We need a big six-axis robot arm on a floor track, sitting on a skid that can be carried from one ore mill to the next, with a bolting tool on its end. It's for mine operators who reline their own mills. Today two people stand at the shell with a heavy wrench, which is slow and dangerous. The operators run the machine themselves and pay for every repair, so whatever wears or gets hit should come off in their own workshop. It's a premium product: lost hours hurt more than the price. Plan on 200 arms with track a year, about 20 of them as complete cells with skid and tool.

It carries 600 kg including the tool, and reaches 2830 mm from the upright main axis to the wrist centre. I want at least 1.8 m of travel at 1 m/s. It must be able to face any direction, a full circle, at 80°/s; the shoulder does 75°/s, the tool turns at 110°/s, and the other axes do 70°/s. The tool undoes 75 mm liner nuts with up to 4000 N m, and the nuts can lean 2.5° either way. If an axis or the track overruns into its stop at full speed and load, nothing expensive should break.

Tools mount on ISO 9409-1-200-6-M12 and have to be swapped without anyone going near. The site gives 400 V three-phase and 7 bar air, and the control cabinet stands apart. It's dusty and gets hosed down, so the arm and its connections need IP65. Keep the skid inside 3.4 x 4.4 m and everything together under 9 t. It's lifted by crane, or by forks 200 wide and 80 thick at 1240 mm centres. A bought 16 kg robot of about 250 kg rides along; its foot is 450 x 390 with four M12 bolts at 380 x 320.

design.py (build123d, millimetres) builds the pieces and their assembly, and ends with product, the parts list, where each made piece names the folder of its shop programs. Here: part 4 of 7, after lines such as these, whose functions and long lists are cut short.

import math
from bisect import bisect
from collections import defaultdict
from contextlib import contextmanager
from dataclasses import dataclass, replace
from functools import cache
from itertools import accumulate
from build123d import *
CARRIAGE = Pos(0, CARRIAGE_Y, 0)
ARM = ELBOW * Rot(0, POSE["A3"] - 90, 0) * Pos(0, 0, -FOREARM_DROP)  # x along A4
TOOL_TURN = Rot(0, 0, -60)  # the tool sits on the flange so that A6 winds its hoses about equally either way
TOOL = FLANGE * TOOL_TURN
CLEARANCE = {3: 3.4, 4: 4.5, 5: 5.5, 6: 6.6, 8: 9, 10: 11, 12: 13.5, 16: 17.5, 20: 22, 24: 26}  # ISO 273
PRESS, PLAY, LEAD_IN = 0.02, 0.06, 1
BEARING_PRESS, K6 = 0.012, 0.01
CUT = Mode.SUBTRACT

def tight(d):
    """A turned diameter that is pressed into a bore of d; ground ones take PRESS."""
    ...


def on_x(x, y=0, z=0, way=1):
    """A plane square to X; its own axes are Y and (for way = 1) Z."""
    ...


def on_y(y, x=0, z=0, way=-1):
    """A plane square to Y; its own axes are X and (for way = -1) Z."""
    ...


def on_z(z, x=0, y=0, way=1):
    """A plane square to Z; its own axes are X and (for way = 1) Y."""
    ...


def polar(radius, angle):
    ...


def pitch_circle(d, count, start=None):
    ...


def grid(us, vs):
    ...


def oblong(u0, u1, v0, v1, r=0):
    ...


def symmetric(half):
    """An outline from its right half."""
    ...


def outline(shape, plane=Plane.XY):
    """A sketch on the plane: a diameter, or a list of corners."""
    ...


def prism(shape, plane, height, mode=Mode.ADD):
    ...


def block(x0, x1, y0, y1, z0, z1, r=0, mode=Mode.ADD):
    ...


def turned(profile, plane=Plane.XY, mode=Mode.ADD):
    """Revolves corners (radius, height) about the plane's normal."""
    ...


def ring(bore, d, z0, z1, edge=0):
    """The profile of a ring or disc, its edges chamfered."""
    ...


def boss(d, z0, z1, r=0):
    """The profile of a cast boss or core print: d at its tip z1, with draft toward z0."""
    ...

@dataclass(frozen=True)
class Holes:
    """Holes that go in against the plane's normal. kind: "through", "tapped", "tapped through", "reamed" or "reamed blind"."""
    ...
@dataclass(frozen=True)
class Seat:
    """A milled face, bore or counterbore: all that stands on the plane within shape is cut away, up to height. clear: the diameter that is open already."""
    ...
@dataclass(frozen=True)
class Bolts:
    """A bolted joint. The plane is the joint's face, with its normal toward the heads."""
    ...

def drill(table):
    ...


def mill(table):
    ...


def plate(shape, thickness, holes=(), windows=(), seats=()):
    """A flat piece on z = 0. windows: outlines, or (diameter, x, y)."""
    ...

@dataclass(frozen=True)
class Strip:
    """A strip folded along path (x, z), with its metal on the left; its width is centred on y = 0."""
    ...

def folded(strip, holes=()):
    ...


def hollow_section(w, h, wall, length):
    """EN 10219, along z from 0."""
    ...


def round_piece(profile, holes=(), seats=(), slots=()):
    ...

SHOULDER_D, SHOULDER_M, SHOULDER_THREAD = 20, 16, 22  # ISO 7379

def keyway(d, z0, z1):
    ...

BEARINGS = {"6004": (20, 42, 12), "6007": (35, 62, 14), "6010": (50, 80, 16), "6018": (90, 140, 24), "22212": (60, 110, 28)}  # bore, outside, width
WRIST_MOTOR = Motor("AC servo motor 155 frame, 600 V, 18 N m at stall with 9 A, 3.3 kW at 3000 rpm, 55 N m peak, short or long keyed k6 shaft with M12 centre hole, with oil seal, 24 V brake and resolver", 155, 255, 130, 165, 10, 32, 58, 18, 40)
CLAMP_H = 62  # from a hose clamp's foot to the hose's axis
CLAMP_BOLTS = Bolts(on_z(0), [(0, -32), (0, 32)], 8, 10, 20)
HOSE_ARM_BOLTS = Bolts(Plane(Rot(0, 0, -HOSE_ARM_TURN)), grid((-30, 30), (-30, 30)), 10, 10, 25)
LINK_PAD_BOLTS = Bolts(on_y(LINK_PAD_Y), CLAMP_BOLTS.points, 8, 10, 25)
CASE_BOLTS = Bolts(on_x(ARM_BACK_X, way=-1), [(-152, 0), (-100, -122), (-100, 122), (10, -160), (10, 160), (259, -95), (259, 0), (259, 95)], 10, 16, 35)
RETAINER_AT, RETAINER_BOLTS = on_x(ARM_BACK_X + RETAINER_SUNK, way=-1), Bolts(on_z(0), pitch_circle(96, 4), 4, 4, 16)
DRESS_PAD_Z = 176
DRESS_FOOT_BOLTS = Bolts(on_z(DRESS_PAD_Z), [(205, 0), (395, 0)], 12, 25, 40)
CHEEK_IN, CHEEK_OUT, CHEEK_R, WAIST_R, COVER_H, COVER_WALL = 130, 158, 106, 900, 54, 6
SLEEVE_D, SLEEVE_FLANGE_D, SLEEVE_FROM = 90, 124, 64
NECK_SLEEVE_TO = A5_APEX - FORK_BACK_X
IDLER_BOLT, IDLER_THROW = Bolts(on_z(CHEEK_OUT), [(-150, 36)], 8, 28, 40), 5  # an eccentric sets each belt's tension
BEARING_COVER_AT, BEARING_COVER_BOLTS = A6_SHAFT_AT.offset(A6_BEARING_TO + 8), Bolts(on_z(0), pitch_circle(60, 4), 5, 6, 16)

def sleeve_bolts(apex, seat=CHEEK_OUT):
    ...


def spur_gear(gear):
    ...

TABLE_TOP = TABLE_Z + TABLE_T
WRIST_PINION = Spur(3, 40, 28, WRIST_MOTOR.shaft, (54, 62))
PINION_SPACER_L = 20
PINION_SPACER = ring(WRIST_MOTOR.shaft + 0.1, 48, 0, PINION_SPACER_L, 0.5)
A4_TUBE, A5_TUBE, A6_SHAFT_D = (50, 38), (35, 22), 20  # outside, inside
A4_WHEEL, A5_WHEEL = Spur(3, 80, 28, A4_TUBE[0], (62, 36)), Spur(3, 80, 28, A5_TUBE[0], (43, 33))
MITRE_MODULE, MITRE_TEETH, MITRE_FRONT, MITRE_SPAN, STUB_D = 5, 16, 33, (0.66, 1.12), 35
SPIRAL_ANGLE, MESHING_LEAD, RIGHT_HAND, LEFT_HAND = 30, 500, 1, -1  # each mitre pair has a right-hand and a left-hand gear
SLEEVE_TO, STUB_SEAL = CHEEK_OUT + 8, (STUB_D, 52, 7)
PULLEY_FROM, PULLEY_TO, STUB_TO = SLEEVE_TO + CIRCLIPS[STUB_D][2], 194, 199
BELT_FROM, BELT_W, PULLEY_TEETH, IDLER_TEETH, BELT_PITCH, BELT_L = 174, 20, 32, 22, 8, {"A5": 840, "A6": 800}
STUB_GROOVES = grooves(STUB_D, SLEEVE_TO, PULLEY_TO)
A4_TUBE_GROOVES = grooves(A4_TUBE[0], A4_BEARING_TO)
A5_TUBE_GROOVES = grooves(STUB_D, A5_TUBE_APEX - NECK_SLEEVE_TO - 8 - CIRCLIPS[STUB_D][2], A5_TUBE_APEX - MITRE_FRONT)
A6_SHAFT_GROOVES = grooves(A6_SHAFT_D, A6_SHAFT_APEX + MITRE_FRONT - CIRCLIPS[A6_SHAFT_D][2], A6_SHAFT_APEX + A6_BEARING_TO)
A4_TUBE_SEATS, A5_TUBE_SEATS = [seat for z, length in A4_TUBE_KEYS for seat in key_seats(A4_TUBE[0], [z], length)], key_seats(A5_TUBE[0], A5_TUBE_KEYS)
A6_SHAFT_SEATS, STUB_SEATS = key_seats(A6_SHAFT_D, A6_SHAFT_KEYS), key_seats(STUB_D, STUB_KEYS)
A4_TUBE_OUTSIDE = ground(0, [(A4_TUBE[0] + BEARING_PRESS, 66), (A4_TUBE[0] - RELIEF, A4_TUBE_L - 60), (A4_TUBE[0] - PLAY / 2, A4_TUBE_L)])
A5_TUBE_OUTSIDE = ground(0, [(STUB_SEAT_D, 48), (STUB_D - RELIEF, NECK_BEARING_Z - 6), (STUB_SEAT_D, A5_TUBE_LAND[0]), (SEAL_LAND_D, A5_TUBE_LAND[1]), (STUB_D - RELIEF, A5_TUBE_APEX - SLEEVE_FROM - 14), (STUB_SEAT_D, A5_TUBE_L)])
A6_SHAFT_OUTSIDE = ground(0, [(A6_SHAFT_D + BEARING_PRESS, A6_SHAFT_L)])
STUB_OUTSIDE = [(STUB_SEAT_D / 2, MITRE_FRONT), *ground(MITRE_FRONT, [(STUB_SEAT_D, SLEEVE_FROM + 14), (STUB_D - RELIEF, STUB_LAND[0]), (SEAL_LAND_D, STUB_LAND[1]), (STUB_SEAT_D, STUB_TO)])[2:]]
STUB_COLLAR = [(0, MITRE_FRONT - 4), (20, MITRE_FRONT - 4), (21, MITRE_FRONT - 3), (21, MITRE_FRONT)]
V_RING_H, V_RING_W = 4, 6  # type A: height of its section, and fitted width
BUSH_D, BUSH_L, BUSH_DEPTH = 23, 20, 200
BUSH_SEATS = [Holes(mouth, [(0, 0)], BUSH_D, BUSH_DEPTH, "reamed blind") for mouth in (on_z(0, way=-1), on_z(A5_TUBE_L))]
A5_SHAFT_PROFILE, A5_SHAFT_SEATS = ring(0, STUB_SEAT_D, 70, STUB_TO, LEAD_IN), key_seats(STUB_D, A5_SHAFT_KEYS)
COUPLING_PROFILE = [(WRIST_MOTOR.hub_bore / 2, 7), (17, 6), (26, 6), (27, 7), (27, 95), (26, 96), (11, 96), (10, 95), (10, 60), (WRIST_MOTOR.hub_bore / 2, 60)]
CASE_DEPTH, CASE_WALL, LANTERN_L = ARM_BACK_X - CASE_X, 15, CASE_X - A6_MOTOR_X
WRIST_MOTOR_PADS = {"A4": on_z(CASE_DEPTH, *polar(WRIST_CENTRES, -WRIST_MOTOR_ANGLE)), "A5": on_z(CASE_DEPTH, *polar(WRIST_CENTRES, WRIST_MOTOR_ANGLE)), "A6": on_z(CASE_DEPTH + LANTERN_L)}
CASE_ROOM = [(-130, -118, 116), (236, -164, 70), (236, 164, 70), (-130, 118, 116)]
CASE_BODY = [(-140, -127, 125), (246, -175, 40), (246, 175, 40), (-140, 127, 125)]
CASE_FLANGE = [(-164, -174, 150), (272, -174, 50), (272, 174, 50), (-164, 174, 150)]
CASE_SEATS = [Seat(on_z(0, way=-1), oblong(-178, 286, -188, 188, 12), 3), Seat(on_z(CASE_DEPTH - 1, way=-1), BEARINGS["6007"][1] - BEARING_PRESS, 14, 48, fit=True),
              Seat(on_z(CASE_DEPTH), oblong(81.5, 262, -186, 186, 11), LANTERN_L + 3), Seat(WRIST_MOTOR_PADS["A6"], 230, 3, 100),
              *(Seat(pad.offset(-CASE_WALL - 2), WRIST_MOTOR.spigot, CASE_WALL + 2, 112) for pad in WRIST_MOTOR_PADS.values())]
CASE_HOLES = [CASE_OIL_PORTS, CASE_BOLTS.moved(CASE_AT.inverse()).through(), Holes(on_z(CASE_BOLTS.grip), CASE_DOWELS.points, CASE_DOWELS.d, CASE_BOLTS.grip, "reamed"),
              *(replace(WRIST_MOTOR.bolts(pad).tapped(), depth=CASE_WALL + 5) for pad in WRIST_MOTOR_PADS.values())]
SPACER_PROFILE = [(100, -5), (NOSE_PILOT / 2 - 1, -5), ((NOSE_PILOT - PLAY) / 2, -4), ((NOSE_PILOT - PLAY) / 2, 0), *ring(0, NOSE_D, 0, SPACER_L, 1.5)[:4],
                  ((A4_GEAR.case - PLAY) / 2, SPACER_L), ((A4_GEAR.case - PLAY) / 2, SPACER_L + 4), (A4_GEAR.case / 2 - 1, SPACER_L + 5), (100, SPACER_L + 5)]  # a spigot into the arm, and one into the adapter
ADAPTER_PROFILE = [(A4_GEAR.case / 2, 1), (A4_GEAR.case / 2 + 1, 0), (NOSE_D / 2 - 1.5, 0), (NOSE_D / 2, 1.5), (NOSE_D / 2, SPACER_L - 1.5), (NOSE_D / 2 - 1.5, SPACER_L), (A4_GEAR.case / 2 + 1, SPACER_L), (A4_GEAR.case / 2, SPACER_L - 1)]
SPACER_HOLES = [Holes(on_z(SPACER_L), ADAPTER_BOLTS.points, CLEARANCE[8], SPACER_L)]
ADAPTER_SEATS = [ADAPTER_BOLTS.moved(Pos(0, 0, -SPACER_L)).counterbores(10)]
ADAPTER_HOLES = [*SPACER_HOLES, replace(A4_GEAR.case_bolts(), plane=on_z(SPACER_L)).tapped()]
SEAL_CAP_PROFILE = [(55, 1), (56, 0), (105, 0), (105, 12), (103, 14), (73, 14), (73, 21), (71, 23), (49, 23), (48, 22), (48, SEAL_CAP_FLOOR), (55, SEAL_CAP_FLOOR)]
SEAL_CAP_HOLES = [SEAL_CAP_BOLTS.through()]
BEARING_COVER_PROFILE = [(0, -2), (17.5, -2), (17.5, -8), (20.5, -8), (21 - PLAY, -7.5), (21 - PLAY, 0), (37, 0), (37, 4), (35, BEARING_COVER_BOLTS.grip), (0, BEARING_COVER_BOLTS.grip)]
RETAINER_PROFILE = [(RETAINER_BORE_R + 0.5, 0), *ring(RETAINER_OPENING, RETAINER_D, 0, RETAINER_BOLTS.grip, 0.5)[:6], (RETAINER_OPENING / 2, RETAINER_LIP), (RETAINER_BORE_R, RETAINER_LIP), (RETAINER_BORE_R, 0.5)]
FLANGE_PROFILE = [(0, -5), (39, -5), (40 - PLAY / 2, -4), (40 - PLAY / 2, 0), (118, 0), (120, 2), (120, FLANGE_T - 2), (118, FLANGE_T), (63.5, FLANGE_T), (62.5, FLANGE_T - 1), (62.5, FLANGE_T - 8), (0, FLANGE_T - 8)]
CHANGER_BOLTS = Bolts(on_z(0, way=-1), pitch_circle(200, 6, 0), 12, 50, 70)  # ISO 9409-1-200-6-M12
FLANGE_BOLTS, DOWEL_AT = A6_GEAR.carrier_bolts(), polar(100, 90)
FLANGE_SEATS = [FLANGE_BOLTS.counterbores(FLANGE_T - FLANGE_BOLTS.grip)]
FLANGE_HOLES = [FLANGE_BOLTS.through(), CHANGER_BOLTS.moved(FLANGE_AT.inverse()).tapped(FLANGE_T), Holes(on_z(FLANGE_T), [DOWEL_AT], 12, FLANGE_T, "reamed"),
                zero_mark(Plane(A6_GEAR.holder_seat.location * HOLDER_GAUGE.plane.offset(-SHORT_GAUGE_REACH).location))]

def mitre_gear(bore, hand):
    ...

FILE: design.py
def make_mitre_gear():
    return mitre_gear(STUB_D, RIGHT_HAND)


def make_left_mitre_gear():
    return mitre_gear(STUB_D, LEFT_HAND)


def make_a6_mitre_gear():
    return mitre_gear(A6_SHAFT_D, LEFT_HAND)


def make_wrist_pinion():
    return spur_gear(WRIST_PINION)


def make_pinion_spacer():
    with BuildPart() as spacer:
        turned(PINION_SPACER)
        keyway(WRIST_MOTOR.shaft, 0, PINION_SPACER_L)
    return spacer.part


def make_a4_wheel():
    return spur_gear(A4_WHEEL)


def make_a5_wheel():
    return spur_gear(A5_WHEEL)


def shaft_profile(outside, bore=0):
    return [(bore / 2, outside[0][1]), *outside, (bore / 2, outside[-1][1])]


def make_a4_tube():
    return round_piece(shaft_profile(A4_TUBE_OUTSIDE, A4_TUBE[1]), seats=A4_TUBE_SEATS, slots=A4_TUBE_GROOVES)


def make_a5_tube():
    return round_piece(shaft_profile(A5_TUBE_OUTSIDE, A5_TUBE[1]), BUSH_SEATS, A5_TUBE_SEATS, A5_TUBE_GROOVES)


def make_a6_shaft():
    return round_piece(shaft_profile(A6_SHAFT_OUTSIDE), seats=A6_SHAFT_SEATS, slots=A6_SHAFT_GROOVES)


def make_v_ring(d, shaft_d):
    """Stretched on the inner of two nested shafts, with its lip on the outer one's end face, z = 0; it keeps the oil out of the gap between them."""
    r, lip = shaft_d / 2, d / 2 + V_RING_H
    return round_piece([(lip - 0.8, 0), (lip, 0), (r + 1.4, 2.4), (lip - 0.4, 2.8), (lip - 1, V_RING_W), (r + 0.3, V_RING_W), (r, V_RING_W - 2.5), (r, 2)])


def make_steady_bush():
    """One lies on the step of each reamed seat in the A5 tube; they keep the A6 shaft from whirling."""
    return round_piece(ring(A6_SHAFT_D + 0.08, BUSH_D - 0.04, 0, BUSH_L, 0.15))


def make_stub_shaft():
    return round_piece([*STUB_COLLAR, *STUB_OUTSIDE, (0, STUB_TO)], seats=STUB_SEATS, slots=STUB_GROOVES)


def make_a5_input_shaft():
    return round_piece(A5_SHAFT_PROFILE, seats=A5_SHAFT_SEATS, slots=STUB_GROOVES)


def make_coupling():
    with BuildPart() as coupling:
        turned(COUPLING_PROFILE)
        keyway(WRIST_MOTOR.shaft, 6, 60)
        keyway(A6_SHAFT_D, 60, 96)
    return coupling.part


def sleeve_profile(seat, start=SLEEVE_FROM):
    """A bearing and an oil seal lie under the flange; a sleeve that reaches a mitre gear has a second bearing there."""
    a, b, top, width = (BEARINGS["6007"][1] - BEARING_PRESS) / 2, (SLEEVE_D - PLAY / 2) / 2, seat + 8, BEARINGS["6007"][2]
    outside = [(b - 1, start), (b, start + 1), (b, seat), (SLEEVE_FLANGE_D / 2 - PLAY / 2, seat), (SLEEVE_FLANGE_D / 2 - PLAY / 2, top - 1), (SLEEVE_FLANGE_D / 2 - 1, top)]
    seal, floor, waist = STUB_SEAL[1] / 2, top - width - STUB_SEAL[2] - 1, 24
    inner_seat = [(waist, start + width + 2), (a - 3, start + width), (a, start + width), (a, start + 1), (a + 1, start)] if start == SLEEVE_FROM else [(waist, start)]
    return [*outside, (a + 1, top), (a, top - 1), (a, top - width), (seal, top - width), (seal, floor), (waist, floor), *inner_seat]


PILOT_SLEEVE_PROFILE = sleeve_profile(CHEEK_OUT, CHEEK_IN - 8)


def make_pilot_sleeve():
    """It centres the A5 carrier on the fork, and carries the belt's pull."""
    return round_piece(PILOT_SLEEVE_PROFILE, [sleeve_bolts(Plane.XY).through()])


def make_bearing_cover():
    return round_piece(BEARING_COVER_PROFILE, [BEARING_COVER_BOLTS.through()])


def make_bearing_retainer():
    return round_piece(RETAINER_PROFILE, [RETAINER_BOLTS.through()])


def make_bearing_sleeve():
    return round_piece(sleeve_profile(CHEEK_OUT), [sleeve_bolts(Plane.XY).through()])


def make_neck_sleeve():
    return round_piece(sleeve_profile(NECK_SLEEVE_TO), [sleeve_bolts(Plane.XY, NECK_SLEEVE_TO).through()])


PULLEY_R, IDLER_R = (teeth * BELT_PITCH / (2 * math.pi) - 0.7 for teeth in (PULLEY_TEETH, IDLER_TEETH))


def belt_teeth(teeth, radius, x=0):
    with BuildSketch(on_z(BELT_FROM - 0.5, x), mode=Mode.PRIVATE) as sketch:
        Circle(radius)
        with PolarLocations(radius - 0.8, teeth):
            Circle(2.6, mode=CUT)
    return sketch.sketch


def make_pulley():
    with BuildPart() as pulley:
        extrude(belt_teeth(PULLEY_TEETH, PULLEY_R), BELT_W + 1)
        for z in (BELT_FROM - 2, BELT_FROM + BELT_W + 0.5):
            prism(2 * PULLEY_R + 8, on_z(z), 1.5)
        prism(50, on_z(PULLEY_FROM), 8)
        prism(STUB_D, on_z(PULLEY_FROM), 40, CUT)
        prism(56, on_z(PULLEY_TO), 5, CUT)
        keyway(STUB_D, PULLEY_FROM, STUB_TO)
    return pulley.part


def make_belt_idler():
    with BuildPart() as idler:
        extrude(belt_teeth(IDLER_TEETH, IDLER_R, IDLER_THROW), BELT_W + 1)
        prism(pitch_circle(36 / math.cos(math.pi / 6), 6), on_z(CHEEK_OUT, IDLER_THROW), BELT_FROM - CHEEK_OUT)
        bolt = replace(IDLER_BOLT, points=[(0, 0)])
        mill([bolt.counterbores(12)])
        drill([bolt.through()])
    return idler.part


def belt_outline(wheels, grow):
    """Round the wheels (centre, radius), which are given counterclockwise."""
    normals = [math.degrees(math.atan2((b - a).Y, (b - a).X) - math.acos((r - s) / (b - a).length)) for (a, r), (b, s) in zip(wheels, wheels[1:] + wheels[:1])]
    arcs = [[centre + Vector(*polar(r + grow, normals[k - 1] + share * ((normals[k] - normals[k - 1]) % 360))) for share in (0, 0.5, 1)] for k, (centre, r) in enumerate(wheels)]
    return on_z(BELT_FROM) * Face(Wire([edge for k, arc in enumerate(arcs) for edge in (Edge.make_line(arcs[k - 1][2], arc[0]), Edge.make_three_point_arc(*arc))]))


def make_belt(centres):
    wheels = [(Vector(0, 0), PULLEY_R), (Vector(*IDLER_BOLT.points[0]) + Vector(IDLER_THROW, 0), IDLER_R), (Vector(-centres, 0), PULLEY_R)]
    with BuildPart() as belt:
        extrude(belt_outline(wheels, 2.5), BELT_W, dir=(0, 0, 1))
        extrude(belt_outline(wheels, 0.01), BELT_W, dir=(0, 0, 1), mode=CUT)
    return belt.part


def gear_case_outside():
    with BuildPart() as outside:
        extrude(outline(CASE_FLANGE, on_z(-3)), CASE_BOLTS.grip + 3, taper=1.5)
        extrude(outline(CASE_BODY, on_z(0)), CASE_DEPTH + 3, taper=1.2)
        extrude(outline(oblong(-84, 88, -84, 84, 24), on_z(CASE_DEPTH - 5)), LANTERN_L + 8, taper=2)
    return outside.part


def gear_case_core():
    with BuildPart() as core:
        extrude(outline(CASE_ROOM, on_z(-40)), CASE_DEPTH - CASE_WALL + 40, taper=1)
        turned([(0, 0), (23, 0), (26, CASE_DEPTH + 1), (54, CASE_DEPTH + 1, 8), (60, CASE_DEPTH + LANTERN_L + 40), (0, CASE_DEPTH + LANTERN_L + 40)])
        block(-68, 68, -68, 68, CASE_DEPTH + 10, CASE_DEPTH + LANTERN_L - 28, r=14)
        for axis in ("A4", "A5"):
            turned(boss(116, -CASE_WALL - 5, 30), WRIST_MOTOR_PADS[axis])
    return core.part


def make_gear_case():
    with BuildPart() as case:
        add(gear_case_outside())
        add(gear_case_core(), mode=CUT)
        mill(CASE_SEATS)
        drill(CASE_HOLES)
    return case.part


def make_spacer_ring():
    return round_piece(SPACER_PROFILE, SPACER_HOLES)


def make_wrist_adapter():
    return round_piece(ADAPTER_PROFILE, ADAPTER_HOLES, ADAPTER_SEATS)


def make_bore_cap():
    return round_piece([(19, 0), (21.05, 0), (21.05, 7), (0, 7), (0, 5), (19, 5)])


def make_seal_cap():
    return round_piece(SEAL_CAP_PROFILE, SEAL_CAP_HOLES)


def make_tool_flange():
    return round_piece(FLANGE_PROFILE, FLANGE_HOLES, FLANGE_SEATS)


# ---------------------------------------------------------------- hose fittings
HOSE_D, CONDUIT_D = 76, 48
WEAR_RING_D, WEAR_RING_L = 102, 40
# The wear rings are clamped on the wrist hoses, and ride with the nearest link: each one's middle, and the way of its hose there. The base hose has none
WEAR_RINGS = {"arm": [((-325, -2531, 2516), (4, -17, -10))], "fork": [((-33, -2785, 2279), (16, 0, -12)), ((9, -2684, 2188), (15, 10, -8))],
              "tool": [((126, -2736, 2096), (8, 6, -17)), ((135, -2528, 2074), (6, 14, -13))]}
HOSE_ARM_L, HOSE_ARM_RISE = 407, 18  # it is cranked, and so its clamp passes over the resolver box
HOSE_ARM = Strip([(-55, 0), (150, 0), (220, HOSE_ARM_RISE), (HOSE_ARM_L + 55, HOSE_ARM_RISE)], 10, 110)
HOSE_ARM_CLAMP = Pos(HOSE_ARM_L, 0, HOSE_ARM_RISE) * Rot(0, 0, 14) * Rot(0, 180, 0)  # it hangs under the arm, in line with the cage
HOSE_ARM_HOLES = [HOSE_ARM_BOLTS.through(), CLAMP_BOLTS.moved(HOSE_ARM_CLAMP).tapped(HOSE_ARM.thickness)]
HOSE_STAND, HOSE_STAND_AT = Strip([(-70, 0), (-70, 106), (70, 106), (70, 0)], 10, 60), CARRIAGE * Pos(-505, 345, TABLE_TOP) * Rot(0, 0, 68)
HOSE_STAND_CLAMP = Pos(0, 0, 116) * Rot(0, 0, -90)
HOSE_STAND_HOLES = [CLAMP_BOLTS.moved(HOSE_STAND_CLAMP).tapped(HOSE_STAND.thickness)]
LINK_BRACKET = Strip([(-50, 0), (180, 0), (180, -70)], 10, 100)
LINK_BRACKET_CLAMPS = (Pos(70, 0, 10), Pos(190, 0, -42) * Rot(0, 90, 0))  # the motor cables' and the hose's
LINK_BRACKET_HOLES = [replace(LINK_PAD_BOLTS, plane=Plane.XY).through(), *(CLAMP_BOLTS.moved(at).tapped(10) for at in LINK_BRACKET_CLAMPS)]
DRESS_TILT, DRESS_T, DRESS_FOOT_T = 4, 20, 50
DRESS_IN_ARM = Pos(180, 0, 282) * Rot(0, DRESS_TILT, 0)
DRESS = ARM * DRESS_IN_ARM
DRESS_BOLTS = Bolts(on_z(-DRESS_T), [(75, 0), (125, 0), (175, 0)], 12, DRESS_T, 40)
RETRACTORS, RETRACTOR_Z = (Pos(0, 72, 0), Pos(-50, -130, 0)), 180
RETRACTOR_NAMES = ("near retractor", "far retractor")
RETRACTOR_BOLTS = Bolts(on_z(0), grid((-335, 325), (-32, 32)), 8, 10, 25)
RETRACTOR_FRONT, RETRACTOR_MIDDLE, RETRACTOR_REAR = 266, 180, -300
# The hose slides through the holders. A collar clamps it inside the sleeve, and a spring pushes the collar back
PAY_OUT, COLLAR_D, COLLAR_L, SLEEVE_OUTSIDE, HOLDER_D = 800, 96, 16, 108, 138
SLEEVE_ENDS = (RETRACTOR_REAR - 360, RETRACTOR_FRONT - 46)  # its tail, behind the rear holder
BALL_D, OUTLET_BORE, OUTLET_SLANT, OUTLET_TILTS = 128, HOSE_D + 10, 20, ((33, 7), (28, 15))  # each outlet's ball ring is drawn as its hose holds it: degrees down, and to the right
SPRING_ENDS = (SLEEVE_ENDS[0] + COLLAR_L, SLEEVE_ENDS[1])
SPRING_D, SPRING_WIRE, SPRING_COILS, SPRING_FREE = 89, 4, 14, 1020  # 40 N pulled in, 250 N paid out
DRESS_CLAMPS = {name: Pos(x, y, -DRESS_T) * Rot(180, 0, turn) for name, x, y, turn in (("elbow", 300, -145, 0), ("forearm", 10, 105, 90), ("elbow hose", 170, -146, 0))}
FEED_CLIP, FEED_D, FEED_CLIP_BOLT = Pos(-60, -70, -DRESS_T) * Rot(180, 0, 0), 28, Bolts(on_z(0), [(0, -30)], 6, 3, 16)
DRESS_TOP = Pos(0, 0, DRESS_T)
DRESS_PLATE_HOLES = [DRESS_BOLTS.moved(DRESS_TOP).through(), FEED_CLIP_BOLT.moved(DRESS_TOP * FEED_CLIP).tapped(DRESS_T),
                     *(RETRACTOR_BOLTS.moved(DRESS_TOP * at).tapped(DRESS_T) for at in RETRACTORS), *(CLAMP_BOLTS.moved(DRESS_TOP * at).tapped(DRESS_T) for at in DRESS_CLAMPS.values())]
DRESS_FOOT_AT = on_y(DRESS_FOOT_T / 2).location
DRESS_FOOT_HOLES = [DRESS_FOOT_BOLTS.moved(DRESS_FOOT_AT.inverse()).through(), DRESS_BOLTS.moved(DRESS_FOOT_AT.inverse() * DRESS_IN_ARM).tapped()]


def make_clamp(d):
    """A two-piece system holder; the hose runs along y."""
    r = d / 2
    with BuildPart() as clamp:
        turned([(0, -20), (r + 15, -20, 3), (r + 15, -8), (r + 11, -6), (r + 11, 6), (r + 15, 8), (r + 15, 20, 3), (0, 20)], on_y(0, 0, CLAMP_H))
        block(-24, 24, -44, 44, 0, CLAMP_BOLTS.grip, r=8)
        block(-18, 18, -17, 17, 0, CLAMP_H - r)
        block(-r - 24, r + 24, -12, 12, CLAMP_H - 10, CLAMP_H + 10, r=5)
        turned([(0, -20), (r + 5, -20), (r + 5, -14), (r, -14), (r, 14), (r + 5, 14), (r + 5, 20), (0, 20)], on_y(0, 0, CLAMP_H), CUT)
        drill([CLAMP_BOLTS.through()])
    return clamp.part


def make_cable_clip():
    axis = on_x(-8, 0, FEED_D / 2 + 3)
    with BuildPart() as clip:
        prism(FEED_D + 5, axis, 16)
        block(-8, 8, -38, 4, 0, FEED_CLIP_BOLT.grip)
        prism(FEED_D - 0.2, axis, 16, CUT)
        drill([FEED_CLIP_BOLT.through()])
    return clip.part


def make_hose_trumpet():
    r = HOSE_D / 2
    return round_piece([(r + 2, 14), (r + 5.04, 14), (r + 5.04, 45), (r + 14, 46), (r + 15, 78), (r + 22, 80), (r + 22, 86), (r + 13, 86), (r + 6, 60), (r + 2, 40)])


def make_wear_ring():
    """Two rubber half shells, screwed together round the hose."""
    bore, r, half = HOSE_D / 2, WEAR_RING_D / 2, WEAR_RING_L / 2
    with BuildPart() as shells:
        turned([(bore, -half), (bore + 5, -half, 3), (r, -6, 22), (r, 6, 22), (bore + 5, half, 3), (bore, half)])
        for way in (1, -1):
            prism(7, on_y(way * 12, way * (r - 6), 0, way), r, CUT)  # the screws' pockets
    return shells.part


def make_hose_end_sleeve():
    return round_piece(ring(HOSE_D + 4, HOSE_D + 10.08, 14, 44, 0.6))


def make_hose_arm():
    return folded(HOSE_ARM, HOSE_ARM_HOLES)


def make_hose_stand():
    return folded(HOSE_STAND, HOSE_STAND_HOLES)


def make_grommet(d, bore, length):
    return round_piece([(bore / 2, -length), (d / 2 + 0.3, -length), (d / 2 + 0.3, 0), (d / 2 + 5, 0), (d / 2 + 5, 5), (bore / 2 + 3, 5), (bore / 2, 0)])


def make_link_bracket():
    return folded(LINK_BRACKET, LINK_BRACKET_HOLES)


def make_dress_foot():
    (x0, _, z0), (x1, _, z1) = ((DRESS_IN_ARM * Pos(x, 0, -DRESS_T)).position for x in (50, 196))
    shoulder = DRESS_PAD_Z + DRESS_FOOT_BOLTS.grip
    return plate([(186, DRESS_PAD_Z), (414, DRESS_PAD_Z), (414, shoulder), (x1, shoulder, 6), (x1, z1), (x0, z0), (x0, shoulder, 6), (186, shoulder)], DRESS_FOOT_T, DRESS_FOOT_HOLES)


def make_dress_plate():
    return plate([(-408, -180, 6), (40, -180, 6), (60, -192, 6), (345, -192, 6), (345, 135, 6), (-408, 135, 6)], DRESS_T, DRESS_PLATE_HOLES)


def make_retractor_rail():
    with BuildPart() as rail:
        block(-350, 340, -50, 50, 0, RETRACTOR_BOLTS.grip, r=6)
        prism(symmetric([(50, 10), (50, 20), (46, 20), (46, 28), (50, 28), (50, 44)]), on_x(-320), 630)
        for x, way in grid((-110, -75, -40, 30), (-1, 1)):
            prism(8, on_y(way * 50, x, 36, way), 2)  # the cover's screws
        drill([RETRACTOR_BOLTS.through()])
    return rail.part


def make_retractor_cover():
    with BuildPart() as cover:
        prism(symmetric([(48, 44), (48, 96, 40)]), on_x(-315), 615)
        fillet(cover.faces().sort_by(Axis.X)[-1].edges().sort_by(Axis.Z)[1:], 14)
        prism(symmetric([(44, 44), (44, 92, 36)]), on_x(-311), 595, CUT)
    return cover.part


def make_retractor_saddle():
    with BuildPart() as saddle:
        prism(symmetric([(54, 44), (54, 102, 46)]), on_x(RETRACTOR_REAR + 32), 60)
        prism(symmetric([(48, 44), (48, 96, 40)]), on_x(RETRACTOR_REAR + 32), 60, CUT)
    return saddle.part

def make_retractor_holder():
    r, bore = HOLDER_D / 2, SLEEVE_OUTSIDE / 2
    with BuildPart() as holder:
        turned([(bore, -24), (r, -24, 6), (r, -10), (r - 5, -8), (r - 5, 8), (r, 10), (r, 24, 6), (bore, 24)], on_x(0, 0, RETRACTOR_Z))
        block(-20, 20, -8, 8, 96, RETRACTOR_Z - bore - 4)
        block(-30, 30, -34, 34, 104, 116, r=6)
    return holder.part


def make_retractor_outlet():
    """It seats the spring, and is the socket of the ball ring; its mouth slants down."""
    r, bore, back, seat = HOLDER_D / 2, SLEEVE_OUTSIDE / 2, RETRACTOR_MIDDLE + 24, SLEEVE_ENDS[1]
    with BuildPart() as outlet:
        turned([(bore, back), (r - 6, back), (r - 6, back + 14), (r, back + 16), (r, RETRACTOR_FRONT + 45), (OUTLET_BORE / 2, RETRACTOR_FRONT + 45), (OUTLET_BORE / 2, seat), (bore, seat)])
        prism(3 * r, Plane(Pos(0, 0, RETRACTOR_FRONT) * Rot(OUTLET_SLANT, 0, 0) * Pos(0, 0, 8)), 2 * r, CUT)
        with Locations((0, 0, RETRACTOR_FRONT)):
            Sphere(BALL_D / 2 + 0.02, mode=CUT)
    return outlet.part


def make_retractor_ball():
    with BuildPart() as ball:
        Sphere(BALL_D / 2)
        turned(ring(0, OUTLET_BORE + 14, 0, 52, 2))
        turned([(OUTLET_BORE / 2 + 12, -16), (OUTLET_BORE / 2, 22, 80), (OUTLET_BORE / 2 + 2, 52), (BALL_D, 52), (BALL_D, -16)], mode=Mode.INTERSECT)
    return ball.part


def make_retractor_cap():
    """The collar rests on it while the hose is pulled in."""
    bore, seat = SLEEVE_OUTSIDE / 2, SLEEVE_ENDS[0]
    return round_piece([(bore, seat + 14), (bore + 3, seat + 14), (bore + 3, seat - 8, 6), (HOSE_D / 2 + 5, seat - 8, 3), (HOSE_D / 2 + 5, seat), (bore, seat)])


def make_retractor_sleeve():
    """The corrugated tube round the return spring; the step in its bore ends the collar's travel."""
    r, (first, last), stop = COLLAR_D / 2, SLEEVE_ENDS, SPRING_ENDS[0] + PAY_OUT
    return round_piece([(r - 1.2, last), (r - 1.2, stop), (r + 0.2, stop), (r + 0.2, first), *((SLEEVE_OUTSIDE / 2 - 3 * (k % 4 > 1), first + (last - first) * k / 161) for k in range(162))])


def make_retractor_collar():
    return round_piece(ring(HOSE_D, COLLAR_D, SLEEVE_ENDS[0], SPRING_ENDS[0]))


def make_retractor_spring():
    start, stop = SPRING_ENDS
    with BuildPart() as spring:
        with BuildLine():
            coil = Helix((stop - start - SPRING_WIRE) / SPRING_COILS, stop - start - SPRING_WIRE, SPRING_D / 2, (0, 0, start + SPRING_WIRE / 2))
        with BuildSketch(Plane(coil @ 0, z_dir=coil % 0)):
            Circle(SPRING_WIRE / 2)
        sweep(is_frenet=True)
    return spring.part


# ---------------------------------------------------------------- bolting tool
CHANGER_H, MASTER_H, TOOL_T, FRAME_T, FRAME_H = 190, 75, 20, 25, 162
FRAME_X, FRAME_Y, TOOL_RIGHT = (-190, 290), (-245, 145), 430
FRAME_TOP = -CHANGER_H - TOOL_T
TOOL_PLATE_AT, MASTER_BOLTS = Pos(0, 0, FRAME_TOP), CHANGER_BOLTS.moved(TOOL_TURN.inverse())
TOOL_PLATE_BOLTS = Bolts(on_z(-CHANGER_H, way=-1), pitch_circle(232, 6, 0), 12, TOOL_T, 40)
FRAME_SIDES = [on_x(x, sum(FRAME_Y) / 2, FRAME_TOP).location for x in (FRAME_X[0], FRAME_X[1] - FRAME_T)]
FRAME_HALF, FRAME_DEEP = (FRAME_X[1] - FRAME_X[0]) / 2, (FRAME_Y[1] - FRAME_Y[0]) / 2
SIDE_TOP_BOLTS = Bolts(on_y(0, 0, FRAME_T / 2, way=1), [(-20, 0), (70, 0), (160, 0)], 10, TOOL_T, 40)
SIDE_END_BOLTS = [Bolts(on_x(way * FRAME_DEEP, 0, FRAME_T / 2, way), [(-58, 0), (-94, 0)], 10, FRAME_T - 11, 35) for way in (-1, 1)]
SWIVEL_Y, SWIVEL_Z, SWIVEL_X, SWIVEL_LEAN = -185, -425, 420, 15
SWIVEL_D, SWIVEL_H, SWIVEL_FLANGE_T, SWIVEL_FLOAT = 200, 28, 20, 4  # the head floats that many degrees each way while the socket finds its nut
SWIVEL_BOLTS = Bolts(on_z(-SWIVEL_H), pitch_circle(176, 12), 8, 16, 35)
# The robot lays the reaction arm on its abutment before the runner starts. Should it miss, the hanger spreads the runner's 4000 N m over both ends of the frame's side
HANGER_T = 30
TOOL_BEAM = (100, 100, 6, SWIVEL_X - SWIVEL_H - SWIVEL_FLANGE_T - FRAME_X[1] - HANGER_T)
HANGER_BOLTS = Bolts(on_z(FRAME_T), [*grid((-172, -98), (-36, -110)), (150, -76), (150, -140)], 12, HANGER_T, 55)
FRAME_SIDE_HOLES = [SIDE_TOP_BOLTS.tapped(), *(bolts.tapped() for bolts in SIDE_END_BOLTS), HANGER_BOLTS.tapped(FRAME_T)]
FRAME_FACE_BOLTS = Bolts(on_z(0), grid((FRAME_T / 2 - FRAME_HALF, FRAME_HALF - FRAME_T / 2), (-58, -94)), 10, FRAME_T - 11, 35)
FRAME_FACE_SEATS = [FRAME_FACE_BOLTS.counterbores(11), Seat(on_z(FRAME_T - 6), 44, 6, 28, [(-52, -110), (126, -110)])]
FRAME_FACE_HOLES = [FRAME_FACE_BOLTS.through(), Holes(on_z(FRAME_T), [*((80 * k - 200, -14) for k in range(6)), (180, -58), (180, -94), (-152, -38), (-152, -136)], 11, FRAME_T)]
HEAD = TOOL * Pos(SWIVEL_X, SWIVEL_Y, SWIVEL_Z) * Rot(SWIVEL_LEAN, 0, 0)
HEAD_BOLTS = Bolts(on_z(0), pitch_circle(108, 8), 10, 25, 45)
HEAD_CHEEK_Y = 70
HEAD_CHEEK_BOLTS = Bolts(on_z(0), [(12.5, z) for z in range(-45, 136, 45)], 10, 20, 40)
HEAD_CHEEKS = [on_y(-HEAD_CHEEK_Y).location, on_y(HEAD_CHEEK_Y + 20).location]
# The runner hangs on two trunnions. Its tilt is set to the liner bolts' and locked by two screws in slots of each cheek
TRUNNION_T, TRUNNION_AT, TRUNNION_PIN_L, TRUNNION_PLAY, RUNNER_TILT = 25, (236, 90), 50, 0.2, 3
TRUNNION_PLACE = Pos(*TRUNNION_AT) * Rot(0, 0, -10)
TRUNNION_BOLTS = Bolts(on_z(0), grid([-58], (-28, 0, 28)), 10, TRUNNION_T - 11, 30)
RUNNER_BOLTS = Bolts(on_z(0), [(150, 36), (148, 0)], 10, 20, 40)
CYLINDER_PLACES = [Pos(100, -128, 150), Pos(100, -128, -20) * Rot(0, 180, 0)]
CYLINDER_BOLTS = Bolts(on_y(38, way=1), [(-22, -20), (22, -20)], 8, 11, 25)
CYLINDER_STROKE, ROD_OUT = 10, 62
SLIDER_T, SLIDER_Z = 46, 42
SLIDER_BOLTS = Bolts(on_x(-SWIVEL_H, -136, SLIDER_Z + SLIDER_T / 2, -1), [(-12, 0), (12, 0)], 12, SWIVEL_FLANGE_T, 45)
SLIDER_HOLES = [SLIDER_BOLTS.moved(Pos(0, 0, -SLIDER_Z)).tapped()]
CYLINDER_POINTS = grid((78, 122), (170, -40))
HEAD_PLATE_HOLES = [HEAD_BOLTS.through(), *(Holes(on_x(way * HEAD_CHEEK_Y, 0, 12.5, way), [(z, 0) for _, z in HEAD_CHEEK_BOLTS.points], 10, 23, "tapped") for way in (-1, 1))]


def tilt_slot(p):
    """A slot through the cheek for the bolt at p, in which the runner tilts about its trunnions."""
    arm, half = Vector(*p) - Vector(*TRUNNION_AT), CLEARANCE[RUNNER_BOLTS.m] / 2
    reach = round(half + arm.length * math.radians(RUNNER_TILT))
    return Seat(Plane((*p, 20.5), arm, (0, 0, -1)), oblong(-half, half, -reach, reach, half - 0.1), 20.5)


HEAD_CHEEK_SLOTS = [tilt_slot(p) for p in RUNNER_BOLTS.points]
HEAD_CHEEK_SEATS = [Seat(on_z(9, way=-1), 15, 9, points=[(x, -z) for x, z in CYLINDER_POINTS]), *HEAD_CHEEK_SLOTS]
HEAD_CHEEK_HOLES = [HEAD_CHEEK_BOLTS.through(), TRUNNION_BOLTS.moved(Pos(0, 0, 20) * TRUNNION_PLACE).tapped(20), Holes(on_z(20), CYLINDER_POINTS, CLEARANCE[8], 11)]
TRUNNION_HOLES = [Holes(on_z(TRUNNION_T - 11), TRUNNION_BOLTS.points, CLEARANCE[10], TRUNNION_T - 11)]
TRUNNION_BUSH = on_z(TRUNNION_T)
TRUNNION_SEATS = [Seat(on_z(TRUNNION_T - 11), 18, 11, points=TRUNNION_BOLTS.points), Seat(TRUNNION_BUSH.offset(-TRUNNION_T - 0.5), 32, TRUNNION_T + 0.5, fit=True)]
BUSH_PROFILE = [(10.02, -20), (15, -20), (tight(32) / 2, -19), (tight(32) / 2, 0), (23, 0), (23, 4), (22, 5), (11, 5), (10.02, 4)]
REACTION_X, REACTION_T = 335, 40
REACTION_BOLTS = Bolts(on_z(0), [(12, 70), (12, 5)], 16, REACTION_T - 17, 45)
REACTION_DOWELS = Holes(on_x(REACTION_X), [(-20, -2), (42, 78)], 16, 24, "reamed blind")  # they carry the runner's reaction
KEEPER_BOLT = Bolts(on_z(0), [(REACTION_X + REACTION_T / 2, 88)], 12, 12, 30)
REACTION_WINDOW = [(-44, -76, 22), (-82, -170, 24), (-26, -194, 24), (0, -92, 22)]
REACTION_SEATS = [REACTION_BOLTS.counterbores(17), Seat(on_z(REACTION_T - 7), [(-36, -34, 24), (-86, -88, 56), (-102, -182, 46), (8, -226, 46), (15, -92, 60), (30, -44, 20)], 7, clear=40)]
REACTION_ARM_DOWELS = replace(REACTION_DOWELS, plane=on_z(0, way=-1), points=[(u, -v) for u, v in REACTION_DOWELS.points], depth=28)
REACTION_HOLES = [REACTION_BOLTS.through(), KEEPER_BOLT.moved(on_x(REACTION_X).location.inverse() * HEAD_CHEEKS[0]).tapped(), REACTION_ARM_DOWELS]
LATCH_T, LATCH_BOLTS = 25, Bolts(on_z(0), [(294, 102), (322, 104)], 10, 12, 30)
# The latch plate ties the reaction arm's head to the gearhead, and the tool hangs on its stand by the plate's eye.
LATCH_SEATS = [LATCH_BOLTS.counterbores(LATCH_T - LATCH_BOLTS.grip), KEEPER_BOLT.counterbores(LATCH_T - KEEPER_BOLT.grip, 26)]
LATCH_HOLES = [LATCH_BOLTS.through(), KEEPER_BOLT.through(), Holes(on_z(LATCH_T), [(305, 56)], 12, LATCH_T)]
MAST_BOLTS = Bolts(on_z(0), [(y, FRAME_TOP + TOOL_T / 2) for y in (-130, -90, -50)], 8, 12, 30)
MAST_AT = on_x(TOOL_RIGHT).location
SENSOR_PLACES = {"Range sensor": [(-211, -22)], "Floodlight": [(-277, 70), (-66, 76)], "Camera": [(-170, 62)]}
SENSOR_BOLTS = Bolts(on_z(0, way=-1), [(-20, 0), (20, 0)], 6, 12, 20)
MAST_HOLES = [MAST_BOLTS.through(), *(SENSOR_BOLTS.moved(Pos(*p, 12)).through() for places in SENSOR_PLACES.values() for p in places)]
MODULE_PLACES = {"Air module": [(105, -200, 0)], "Signal module": [(245, -185, 0), (350, -150, 90), (350, 55, -90)]}
# Each user has a valve of its own. A 5/3 valve, vented in the middle, runs the nut runner either way; a 5/2 valve with its lower outlet plugged fills or vents each cylinder. The last station is spare.
VALVE_STATIONS, LOWER_OUTLET, UPPER_OUTLET, AIR_PORT_D = {"runner": 44, "upper cylinder": 11, "lower cylinder": -22, "spare": -55}, 42, 68, 10
AIR_PORTS, SIGNAL_SOCKETS = grid(VALVE_STATIONS.values(), (LOWER_OUTLET, UPPER_OUTLET)), grid((-36, -12, 12, 36), [36])
PLUGGED_PORTS = [*((x, LOWER_OUTLET) for user, x in VALVE_STATIONS.items() if user != "runner"), (VALVE_STATIONS["spare"], UPPER_OUTLET)]
# Hoses, post and upper modules stay with the changer's master; the tool drops away below the modules' contact faces.
MODULE_H, MODULES_H, AIR_MODULE_H = 68, 132, 84
MASTER_PLATE_Z, MODULE_SOCKET_Z = MODULES_H - CHANGER_H, MODULES_H + TOOL_T + 4
MASTER_PLATE_AT = Pos(0, 0, MASTER_PLATE_Z)
MASTER_PLATE_BOLTS = Bolts(on_z(MASTER_PLATE_Z), grid((154, 180), (-50, 50)), 10, TOOL_T, 35)
MASTER_MODULE_BOLTS, COUPLER_BOLTS = (Bolts(on_z(MODULES_H), points, 8, TOOL_T, 35) for points in ([(0, -28), (0, 28)], [(50, 0), (72, 0)]))
LOCK_PORTS = [(116, -138, -30), (70, -142, -30)]  # the lock valve's air, and the socket of its coils and of the lock sensors
AIR_INLET_X, VALVE_SOCKET, LINK_SOCKET_X = -50, (40, 54), 34  # the last: the sockets from module to module
MODULE_BOLTS = Bolts(on_z(0, way=-1), [(-30, 0), (0, 0)], 8, TOOL_T, 30)
POST_X, BAR_Y, BAR_Z, BAR_D, CLAMP_BLOCK_X, CLAMP_BLOCK_W = 215, -50, 163, 50, 340, 124
POST_AT = on_x(POST_X, BAR_Y).location
POST_BOLTS = Bolts(on_y(MASTER_PLATE_Z + TOOL_T, 0, 12.5), [(-30, 0), (30, 0)], 10, TOOL_T, 40)
POST_SEATS, POST_HOLES = [Seat(on_z(0, 0, BAR_Z), BAR_D, 25, fit=True)], [POST_BOLTS.tapped(), Holes(on_y(BAR_Z + 44, 0, 12.5, way=1), [(0, 0)], 8, 20, "tapped through")]
BAR_BORE, BAR_L = 35, 205
BAR_PROFILE = ring(BAR_BORE, tight(BAR_D), 0, BAR_L, LEAD_IN)
TOOL_CLAMPS = [Pos(way * CLAMP_BLOCK_W / 2, 0, 20) * Rot(0, way * 90, 0) for way in (-1, 1)]
CLAMP_BLOCK_AT = on_x(CLAMP_BLOCK_X, BAR_Y, BAR_Z).location
CLAMP_BLOCK_SEATS, CLAMP_BLOCK_HOLES = [Seat(on_z(0), BAR_D, 40, fit=True)], [*(CLAMP_BOLTS.moved(at).tapped() for at in TOOL_CLAMPS), Holes(on_y(45, 0, 20, way=1), [(0, 0)], 8, 21, "tapped through")]
MODULES = {name: [Pos(x, y, -CHANGER_H) * Rot(0, 0, turn) for x, y, turn in places] for name, places in MODULE_PLACES.items()}
TOOL_PLATE_HOLES = [*(bolts.moved(TOOL_PLATE_AT.inverse()).through() for bolts in (TOOL_PLATE_BOLTS, *(SIDE_TOP_BOLTS.moved(at) for at in FRAME_SIDES), *(MODULE_BOLTS.moved(at) for places in MODULES.values() for at in places))),
                    MAST_BOLTS.moved(TOOL_PLATE_AT.inverse() * MAST_AT).tapped()]
MASTER_PLATE_HOLES = [bolts.moved(MASTER_PLATE_AT.inverse()).through() for bolts in
                      (MASTER_PLATE_BOLTS, POST_BOLTS.moved(POST_AT), COUPLER_BOLTS.moved(MODULES["Air module"][0]), *(MASTER_MODULE_BOLTS.moved(at) for at in MODULES["Signal module"]))]
HANGER_HOLES = [replace(HANGER_BOLTS, plane=Plane.XY).through()]
SWIVEL_FLANGE_HOLES = [SWIVEL_BOLTS.moved(Pos(0, 0, SWIVEL_H + SWIVEL_FLANGE_T)).tapped(SWIVEL_FLANGE_T), SLIDER_BOLTS.moved(on_x(-SWIVEL_H - SWIVEL_FLANGE_T).location.inverse()).through()]
AIR_MOTOR_BOLTS = Bolts(on_z(120), grid((250, 355), (-52, 52)), 8, 138, 150)
VALVE_PORT, VALVE_OFFSET, VALVE_L = Holes(on_y(-59, 305, 160), [(0, 0)], 16, 14, "tapped", 1.5), 44, 122
VALVE_AT = VALVE_PORT.plane.location * Rot(0, 0, 150)
REVERSE_PORT, REVERSE_L = on_y(-55, 282, 205), 70
REVERSE_ELBOW = REVERSE_PORT.location * Rot(0, 0, 170) * on_x(0, 0, 22).location


def from_behind(bolts):
    """The same joint through the rear cheek."""
    return replace(bolts, plane=on_z(bolts.grip, way=-1), points=[(u, -v) for u, v in bolts.points])


TRUNNION_PADS = [on_y(way * (HEAD_CHEEK_Y + TRUNNION_PLAY), *TRUNNION_AT, way) for way in (-1, 1)]
RUNNER_THREADS = [AIR_MOTOR_BOLTS.tapped(16), RUNNER_BOLTS.moved(HEAD_CHEEKS[0]).tapped(), from_behind(RUNNER_BOLTS).moved(HEAD_CHEEKS[1]).tapped(), LATCH_BOLTS.moved(HEAD_CHEEKS[0]).tapped(),
                  *(Holes(pad, [(0, 0)], SHOULDER_M, SHOULDER_THREAD + 4, "tapped") for pad in TRUNNION_PADS), REACTION_BOLTS.moved(on_x(REACTION_X).location).tapped(), REACTION_DOWELS]
SPINDLE_X = 140


def make_changer_master():
    with BuildPart() as master:
        turned([(0, 7), (62.5 - PLAY / 2, 7), (62.5 - PLAY / 2, 0), (135, 0), (135, -22), (122, -26), (122, -46), (135, -50), (135, -MASTER_H), (0, -MASTER_H)])
        block(100, 194, -70, 70, 1 - MASTER_H, MASTER_PLATE_Z, r=6)
        block(52, 134, -160, -60, 1 - MASTER_H, -40, r=6)
        for x, y, z in LOCK_PORTS:
            prism(20, on_z(z - 10, x, y), 10)
        mill([MASTER_BOLTS.counterbores(30)])
        drill([MASTER_PLATE_BOLTS.tapped(MASTER_PLATE_Z + MASTER_H - 1), MASTER_BOLTS.through(), Holes(Plane(TOOL_TURN.inverse()), [(DOWEL_AT[0], -DOWEL_AT[1])], 12 + PLAY, 14)])
    return master.part


def make_changer_tool_side():
    with BuildPart() as side:
        turned([(60, -MASTER_H), (135, -MASTER_H), (135, -150), (128, -154), (128, -166), (140, -166), (140, -CHANGER_H), (60, -CHANGER_H)])
        for turn in (150, 180, 210):  # the pads for further modules, and their screws
            face = Plane(Rot(0, 0, turn) * on_x(126, 0, -112).location)
            prism(oblong(-30, 30, -28, 28, 5), face, 18)
            extrude([outline(10, Plane(face.location * Pos(*p, 18))) for p in grid((-19, 19), (-17, 17))], 5, dir=face.z_dir)
        mill([MASTER_BOLTS.counterbores(CHANGER_H)])
        drill([TOOL_PLATE_BOLTS.tapped()])
    return side.part


def make_master_plate():
    sockets = [[(*point(at, u, v, 0)[:2], r) for u, v, r in oblong(-LINK_SOCKET_X - 12, LINK_SOCKET_X + 12, -12, 12, 11)] for at in MODULES["Signal module"]]
    return plate([(138, -228, 5), (393, -228, 5), (393, 118, 5), (290, 118, 20), (250, 70, 20), (138, 70, 5)], TOOL_T, MASTER_PLATE_HOLES, sockets)


def make_tool_plate():
    return plate(oblong(FRAME_X[0], TOOL_RIGHT, *FRAME_Y, 5), TOOL_T, TOOL_PLATE_HOLES, [(120, 0, 0)])


def make_frame_side():
    return plate(oblong(-FRAME_DEEP, FRAME_DEEP, -FRAME_H, 0), FRAME_T, FRAME_SIDE_HOLES, [oblong(-50, 130, -125, -50, 20)])


def make_frame_face():
    return plate(symmetric([(FRAME_HALF - 50, -FRAME_H), (FRAME_HALF, -118), (FRAME_HALF, 0)]), FRAME_T, FRAME_FACE_HOLES, [(28, *p) for p in FRAME_FACE_SEATS[1].points], FRAME_FACE_SEATS)


def make_hanger():
    middle, low = SWIVEL_Y - sum(FRAME_Y) / 2, SWIVEL_Z - FRAME_TOP - 62
    return plate([(middle - 60, low, 8), (middle + 80, low, 8), (172, -FRAME_H, 8), (172, -55, 8), (middle + 60, -15, 8), (middle - 60, -15, 8)], HANGER_T, HANGER_HOLES)


def make_tool_beam():
    return hollow_section(*TOOL_BEAM)


def make_swivel_flange():
    with BuildPart() as flange:
        prism(SWIVEL_D, Plane.XY, SWIVEL_FLANGE_T)
        block(-164, -30, SLIDER_Z - 4, SLIDER_Z + SLIDER_T + 4, 0, SWIVEL_FLANGE_T, r=6)
        prism(40, Plane.XY, SWIVEL_FLANGE_T, CUT)
        drill(SWIVEL_FLANGE_HOLES)
    return flange.part


def make_swivel_outer_ring():
    with BuildPart() as race:
        turned(ring(142, SWIVEL_D, -SWIVEL_H, -3, 0.6))
        turned(ring(0, 150, -18, -10), mode=CUT)
        mill([SWIVEL_BOLTS.counterbores(10)])
        drill([SWIVEL_BOLTS.through()])
    return race.part


def make_swivel_inner_ring():
    with BuildPart() as race:
        turned(ring(80, 142 - PLAY, 3 - SWIVEL_H, 0, 0.6))
        turned(ring(130, 150 - PLAY, PLAY / 2 - 18, -10 - PLAY / 2))
        drill([HEAD_BOLTS.tapped(SWIVEL_H - 3)])
    return race.part


def make_head_plate():
    return plate(oblong(-HEAD_CHEEK_Y, HEAD_CHEEK_Y, -95, 150), 25, HEAD_PLATE_HOLES)


def make_head_cheek():
    return plate([(0, -62, 5), (160, -62, 5), (202, 138, 5), (142, 190, 5), (60, 190, 5), (0, 150, 5)], 20, HEAD_CHEEK_HOLES, seats=HEAD_CHEEK_SEATS)


def make_trunnion_block():
    return plate([(-76, -41, 3), (-8, -41, 3), (32, -24, 26), (32, 24, 26), (-8, 41, 3), (-76, 41, 3)], TRUNNION_T, TRUNNION_HOLES, seats=TRUNNION_SEATS)


def make_trunnion_bush():
    return round_piece(BUSH_PROFILE)


def make_latch_plate():
    return plate([(274, 82, 4), (303, 24, 14), (332, 68, 11), (388, 70, 4), (388, 130, 4), (274, 124, 4)], LATCH_T, LATCH_HOLES, seats=LATCH_SEATS)


def make_reaction_arm():
    shape = [(-HEAD_CHEEK_Y, 103, 3), (-HEAD_CHEEK_Y, 66, 12), (-42, 36, 50), (-45, -25, 80), (-98, -80, 70), (-116, -190, 60), (22, -246, 60), (28, -94, 120), (60, -8, 80), (66, 96, 8)]
    return plate(shape, REACTION_T, REACTION_HOLES, [REACTION_WINDOW], REACTION_SEATS)


def make_runner_gearhead():
    """A barrel of planetary stages round the spindle, and a transfer case that carries the motor and the reaction arm."""
    with BuildPart() as head:
        turned([(0, -80), (50, -80), (58, -72), (58, -56), (66, -52), (66, 44), (62, 46), (62, 52), (66, 54), (66, 135, 10), (0, 135)], on_z(0, SPINDLE_X))
        turned([(0, -38), (46, -38, 12), (46, -16), (58, -12), (58, 60), (0, 60)], on_z(0, 272))
        prism(oblong(SPINDLE_X, 300, -56, 56, 30), on_z(4), 70)
        prism([(SPINDLE_X + 20, 62, 4), (250, 62, 30), (290, 80, 10), (REACTION_X, 80), (REACTION_X, 104), (367, 104), (367, 120), (SPINDLE_X + 20, 120, 4)], on_y(64), 128)
        prism(oblong(-46, 64, -18, 100, 14), on_x(REACTION_X - 44), 44)
        prism(oblong(280, REACTION_X, 88, 118, 4), on_y(HEAD_CHEEK_Y), 2 * HEAD_CHEEK_Y)
        prism(oblong(SPINDLE_X - 20, SPINDLE_X + 26, -42, 37, 14), on_y(HEAD_CHEEK_Y), 2 * HEAD_CHEEK_Y)
        prism(48, TRUNNION_PADS[0].offset(-2 * (HEAD_CHEEK_Y + TRUNNION_PLAY)), 2 * (HEAD_CHEEK_Y + TRUNNION_PLAY))
        with Locations((272, 0, -15)), PolarLocations(52, 8, 22.5):
            Cylinder(4.5, 10)  # the transfer case's screws
        prism(50.2, on_z(-80, SPINDLE_X), 60, CUT)
        drill(RUNNER_THREADS)
    return head.part


def make_runner_motor():
    with BuildPart() as motor:
        block(242, 363, -59, 59, 120, 255, r=12)
        for z in (120, 240):
            block(238, 367, -64, 64, z, z + 18, r=14)
        for y in (-59, 59):
            block(322, 332, y - 3, y + 3, 138, 240, r=2, mode=CUT)
        prism(pitch_circle(38, 6), REVERSE_PORT, 34)
        turned([(0, 0), (7, 0), (7, 40), (9, 40), (9, REVERSE_L, 2), (0, REVERSE_L)], Plane(REVERSE_ELBOW))
        prism([(240, 256), (325, 256), (250, 286, 12)], on_y(-14), 12)  # the lifting eye
        drill([AIR_MOTOR_BOLTS.through(), VALVE_PORT, Holes(on_y(-26), [(258, 269)], 10, 12)])
    return motor.part


def make_ball_valve():
    """Its flow runs along x, between two elbows."""
    with BuildPart() as valve:
        turned([(0, -10), (8, -10), (8, 0), (11, 0), (11, VALVE_OFFSET + 11, 4), (0, VALVE_OFFSET + 11)])
        prism(15, on_x(0, 0, VALVE_OFFSET), VALVE_L)
        for x, d, length in ((22, 23, 18), (52, 30, 46)):
            prism(pitch_circle(d, 6, 0), on_x(x, 0, VALVE_OFFSET), length)
        prism(8, on_z(VALVE_OFFSET, 66), 20)
        turned(ring(0, 20, VALVE_OFFSET - 10, VALVE_OFFSET + 20, 2), on_z(0, VALVE_L))
    return valve.part


def make_valve_handle():
    with BuildPart() as handle:
        block(40, 92, -5, 5, VALVE_OFFSET + 20, VALVE_OFFSET + 30, r=4)
    return handle.part


def make_runner_spindle():
    with BuildPart() as spindle:
        turned(ring(0, 50, -82, -21))
        block(-19, 19, -19, 19, -120, -82, r=3)  # 1 1/2 inch square drive, ISO 1174
    return spindle.part


def make_socket():
    with BuildPart() as socket:
        turned([(0, -82), (43, -82, 4), (43, -112), (52, -124), (52, -192, 3), (0, -192)])
        block(-19, 19, -19, 19, -122, -82, r=3, mode=CUT)
        prism(pitch_circle(75 / math.cos(math.pi / 6), 6), on_z(-192), 55, CUT)
    return socket.part


def make_air_cylinder():
    with BuildPart() as cylinder:
        block(-38, 38, -38, 38, 0, 88, r=7)
        with Locations((0, 0, 44)), PolarLocations(38, 3, 180, 270), Locations((0, -21), (0, 21)):
            Box(9, 12, 88, mode=CUT)  # the profile's sensor grooves
        block(-44, 44, -42, 38, 88, 100, r=3)
        turned([(0, 0), (10.05, 0), (10.05, 34), (31.5, 34), (31.5, 54 + CYLINDER_STROKE), (0, 54 + CYLINDER_STROKE)], mode=CUT)
        prism(14, on_y(-38, 0, 30), 5)  # the breather of the rod side
        prism(3, on_y(-20, 0, 33), 23, CUT)
        drill([CYLINDER_BOLTS.tapped()])
    return cylinder.part


def make_cylinder_rod():
    """Drawn right out. Under air both rods hold the slider between them with 1870 N, and so centre the head; vented, they give way."""
    with BuildPart() as rod:
        turned([(0, -ROD_OUT), (10, -ROD_OUT, 9), (10, 34), (31.45, 34), (31.45, 54), (0, 54)])
        prism(pitch_circle(30, 6), on_z(10 - ROD_OUT), 10)
    return rod.part
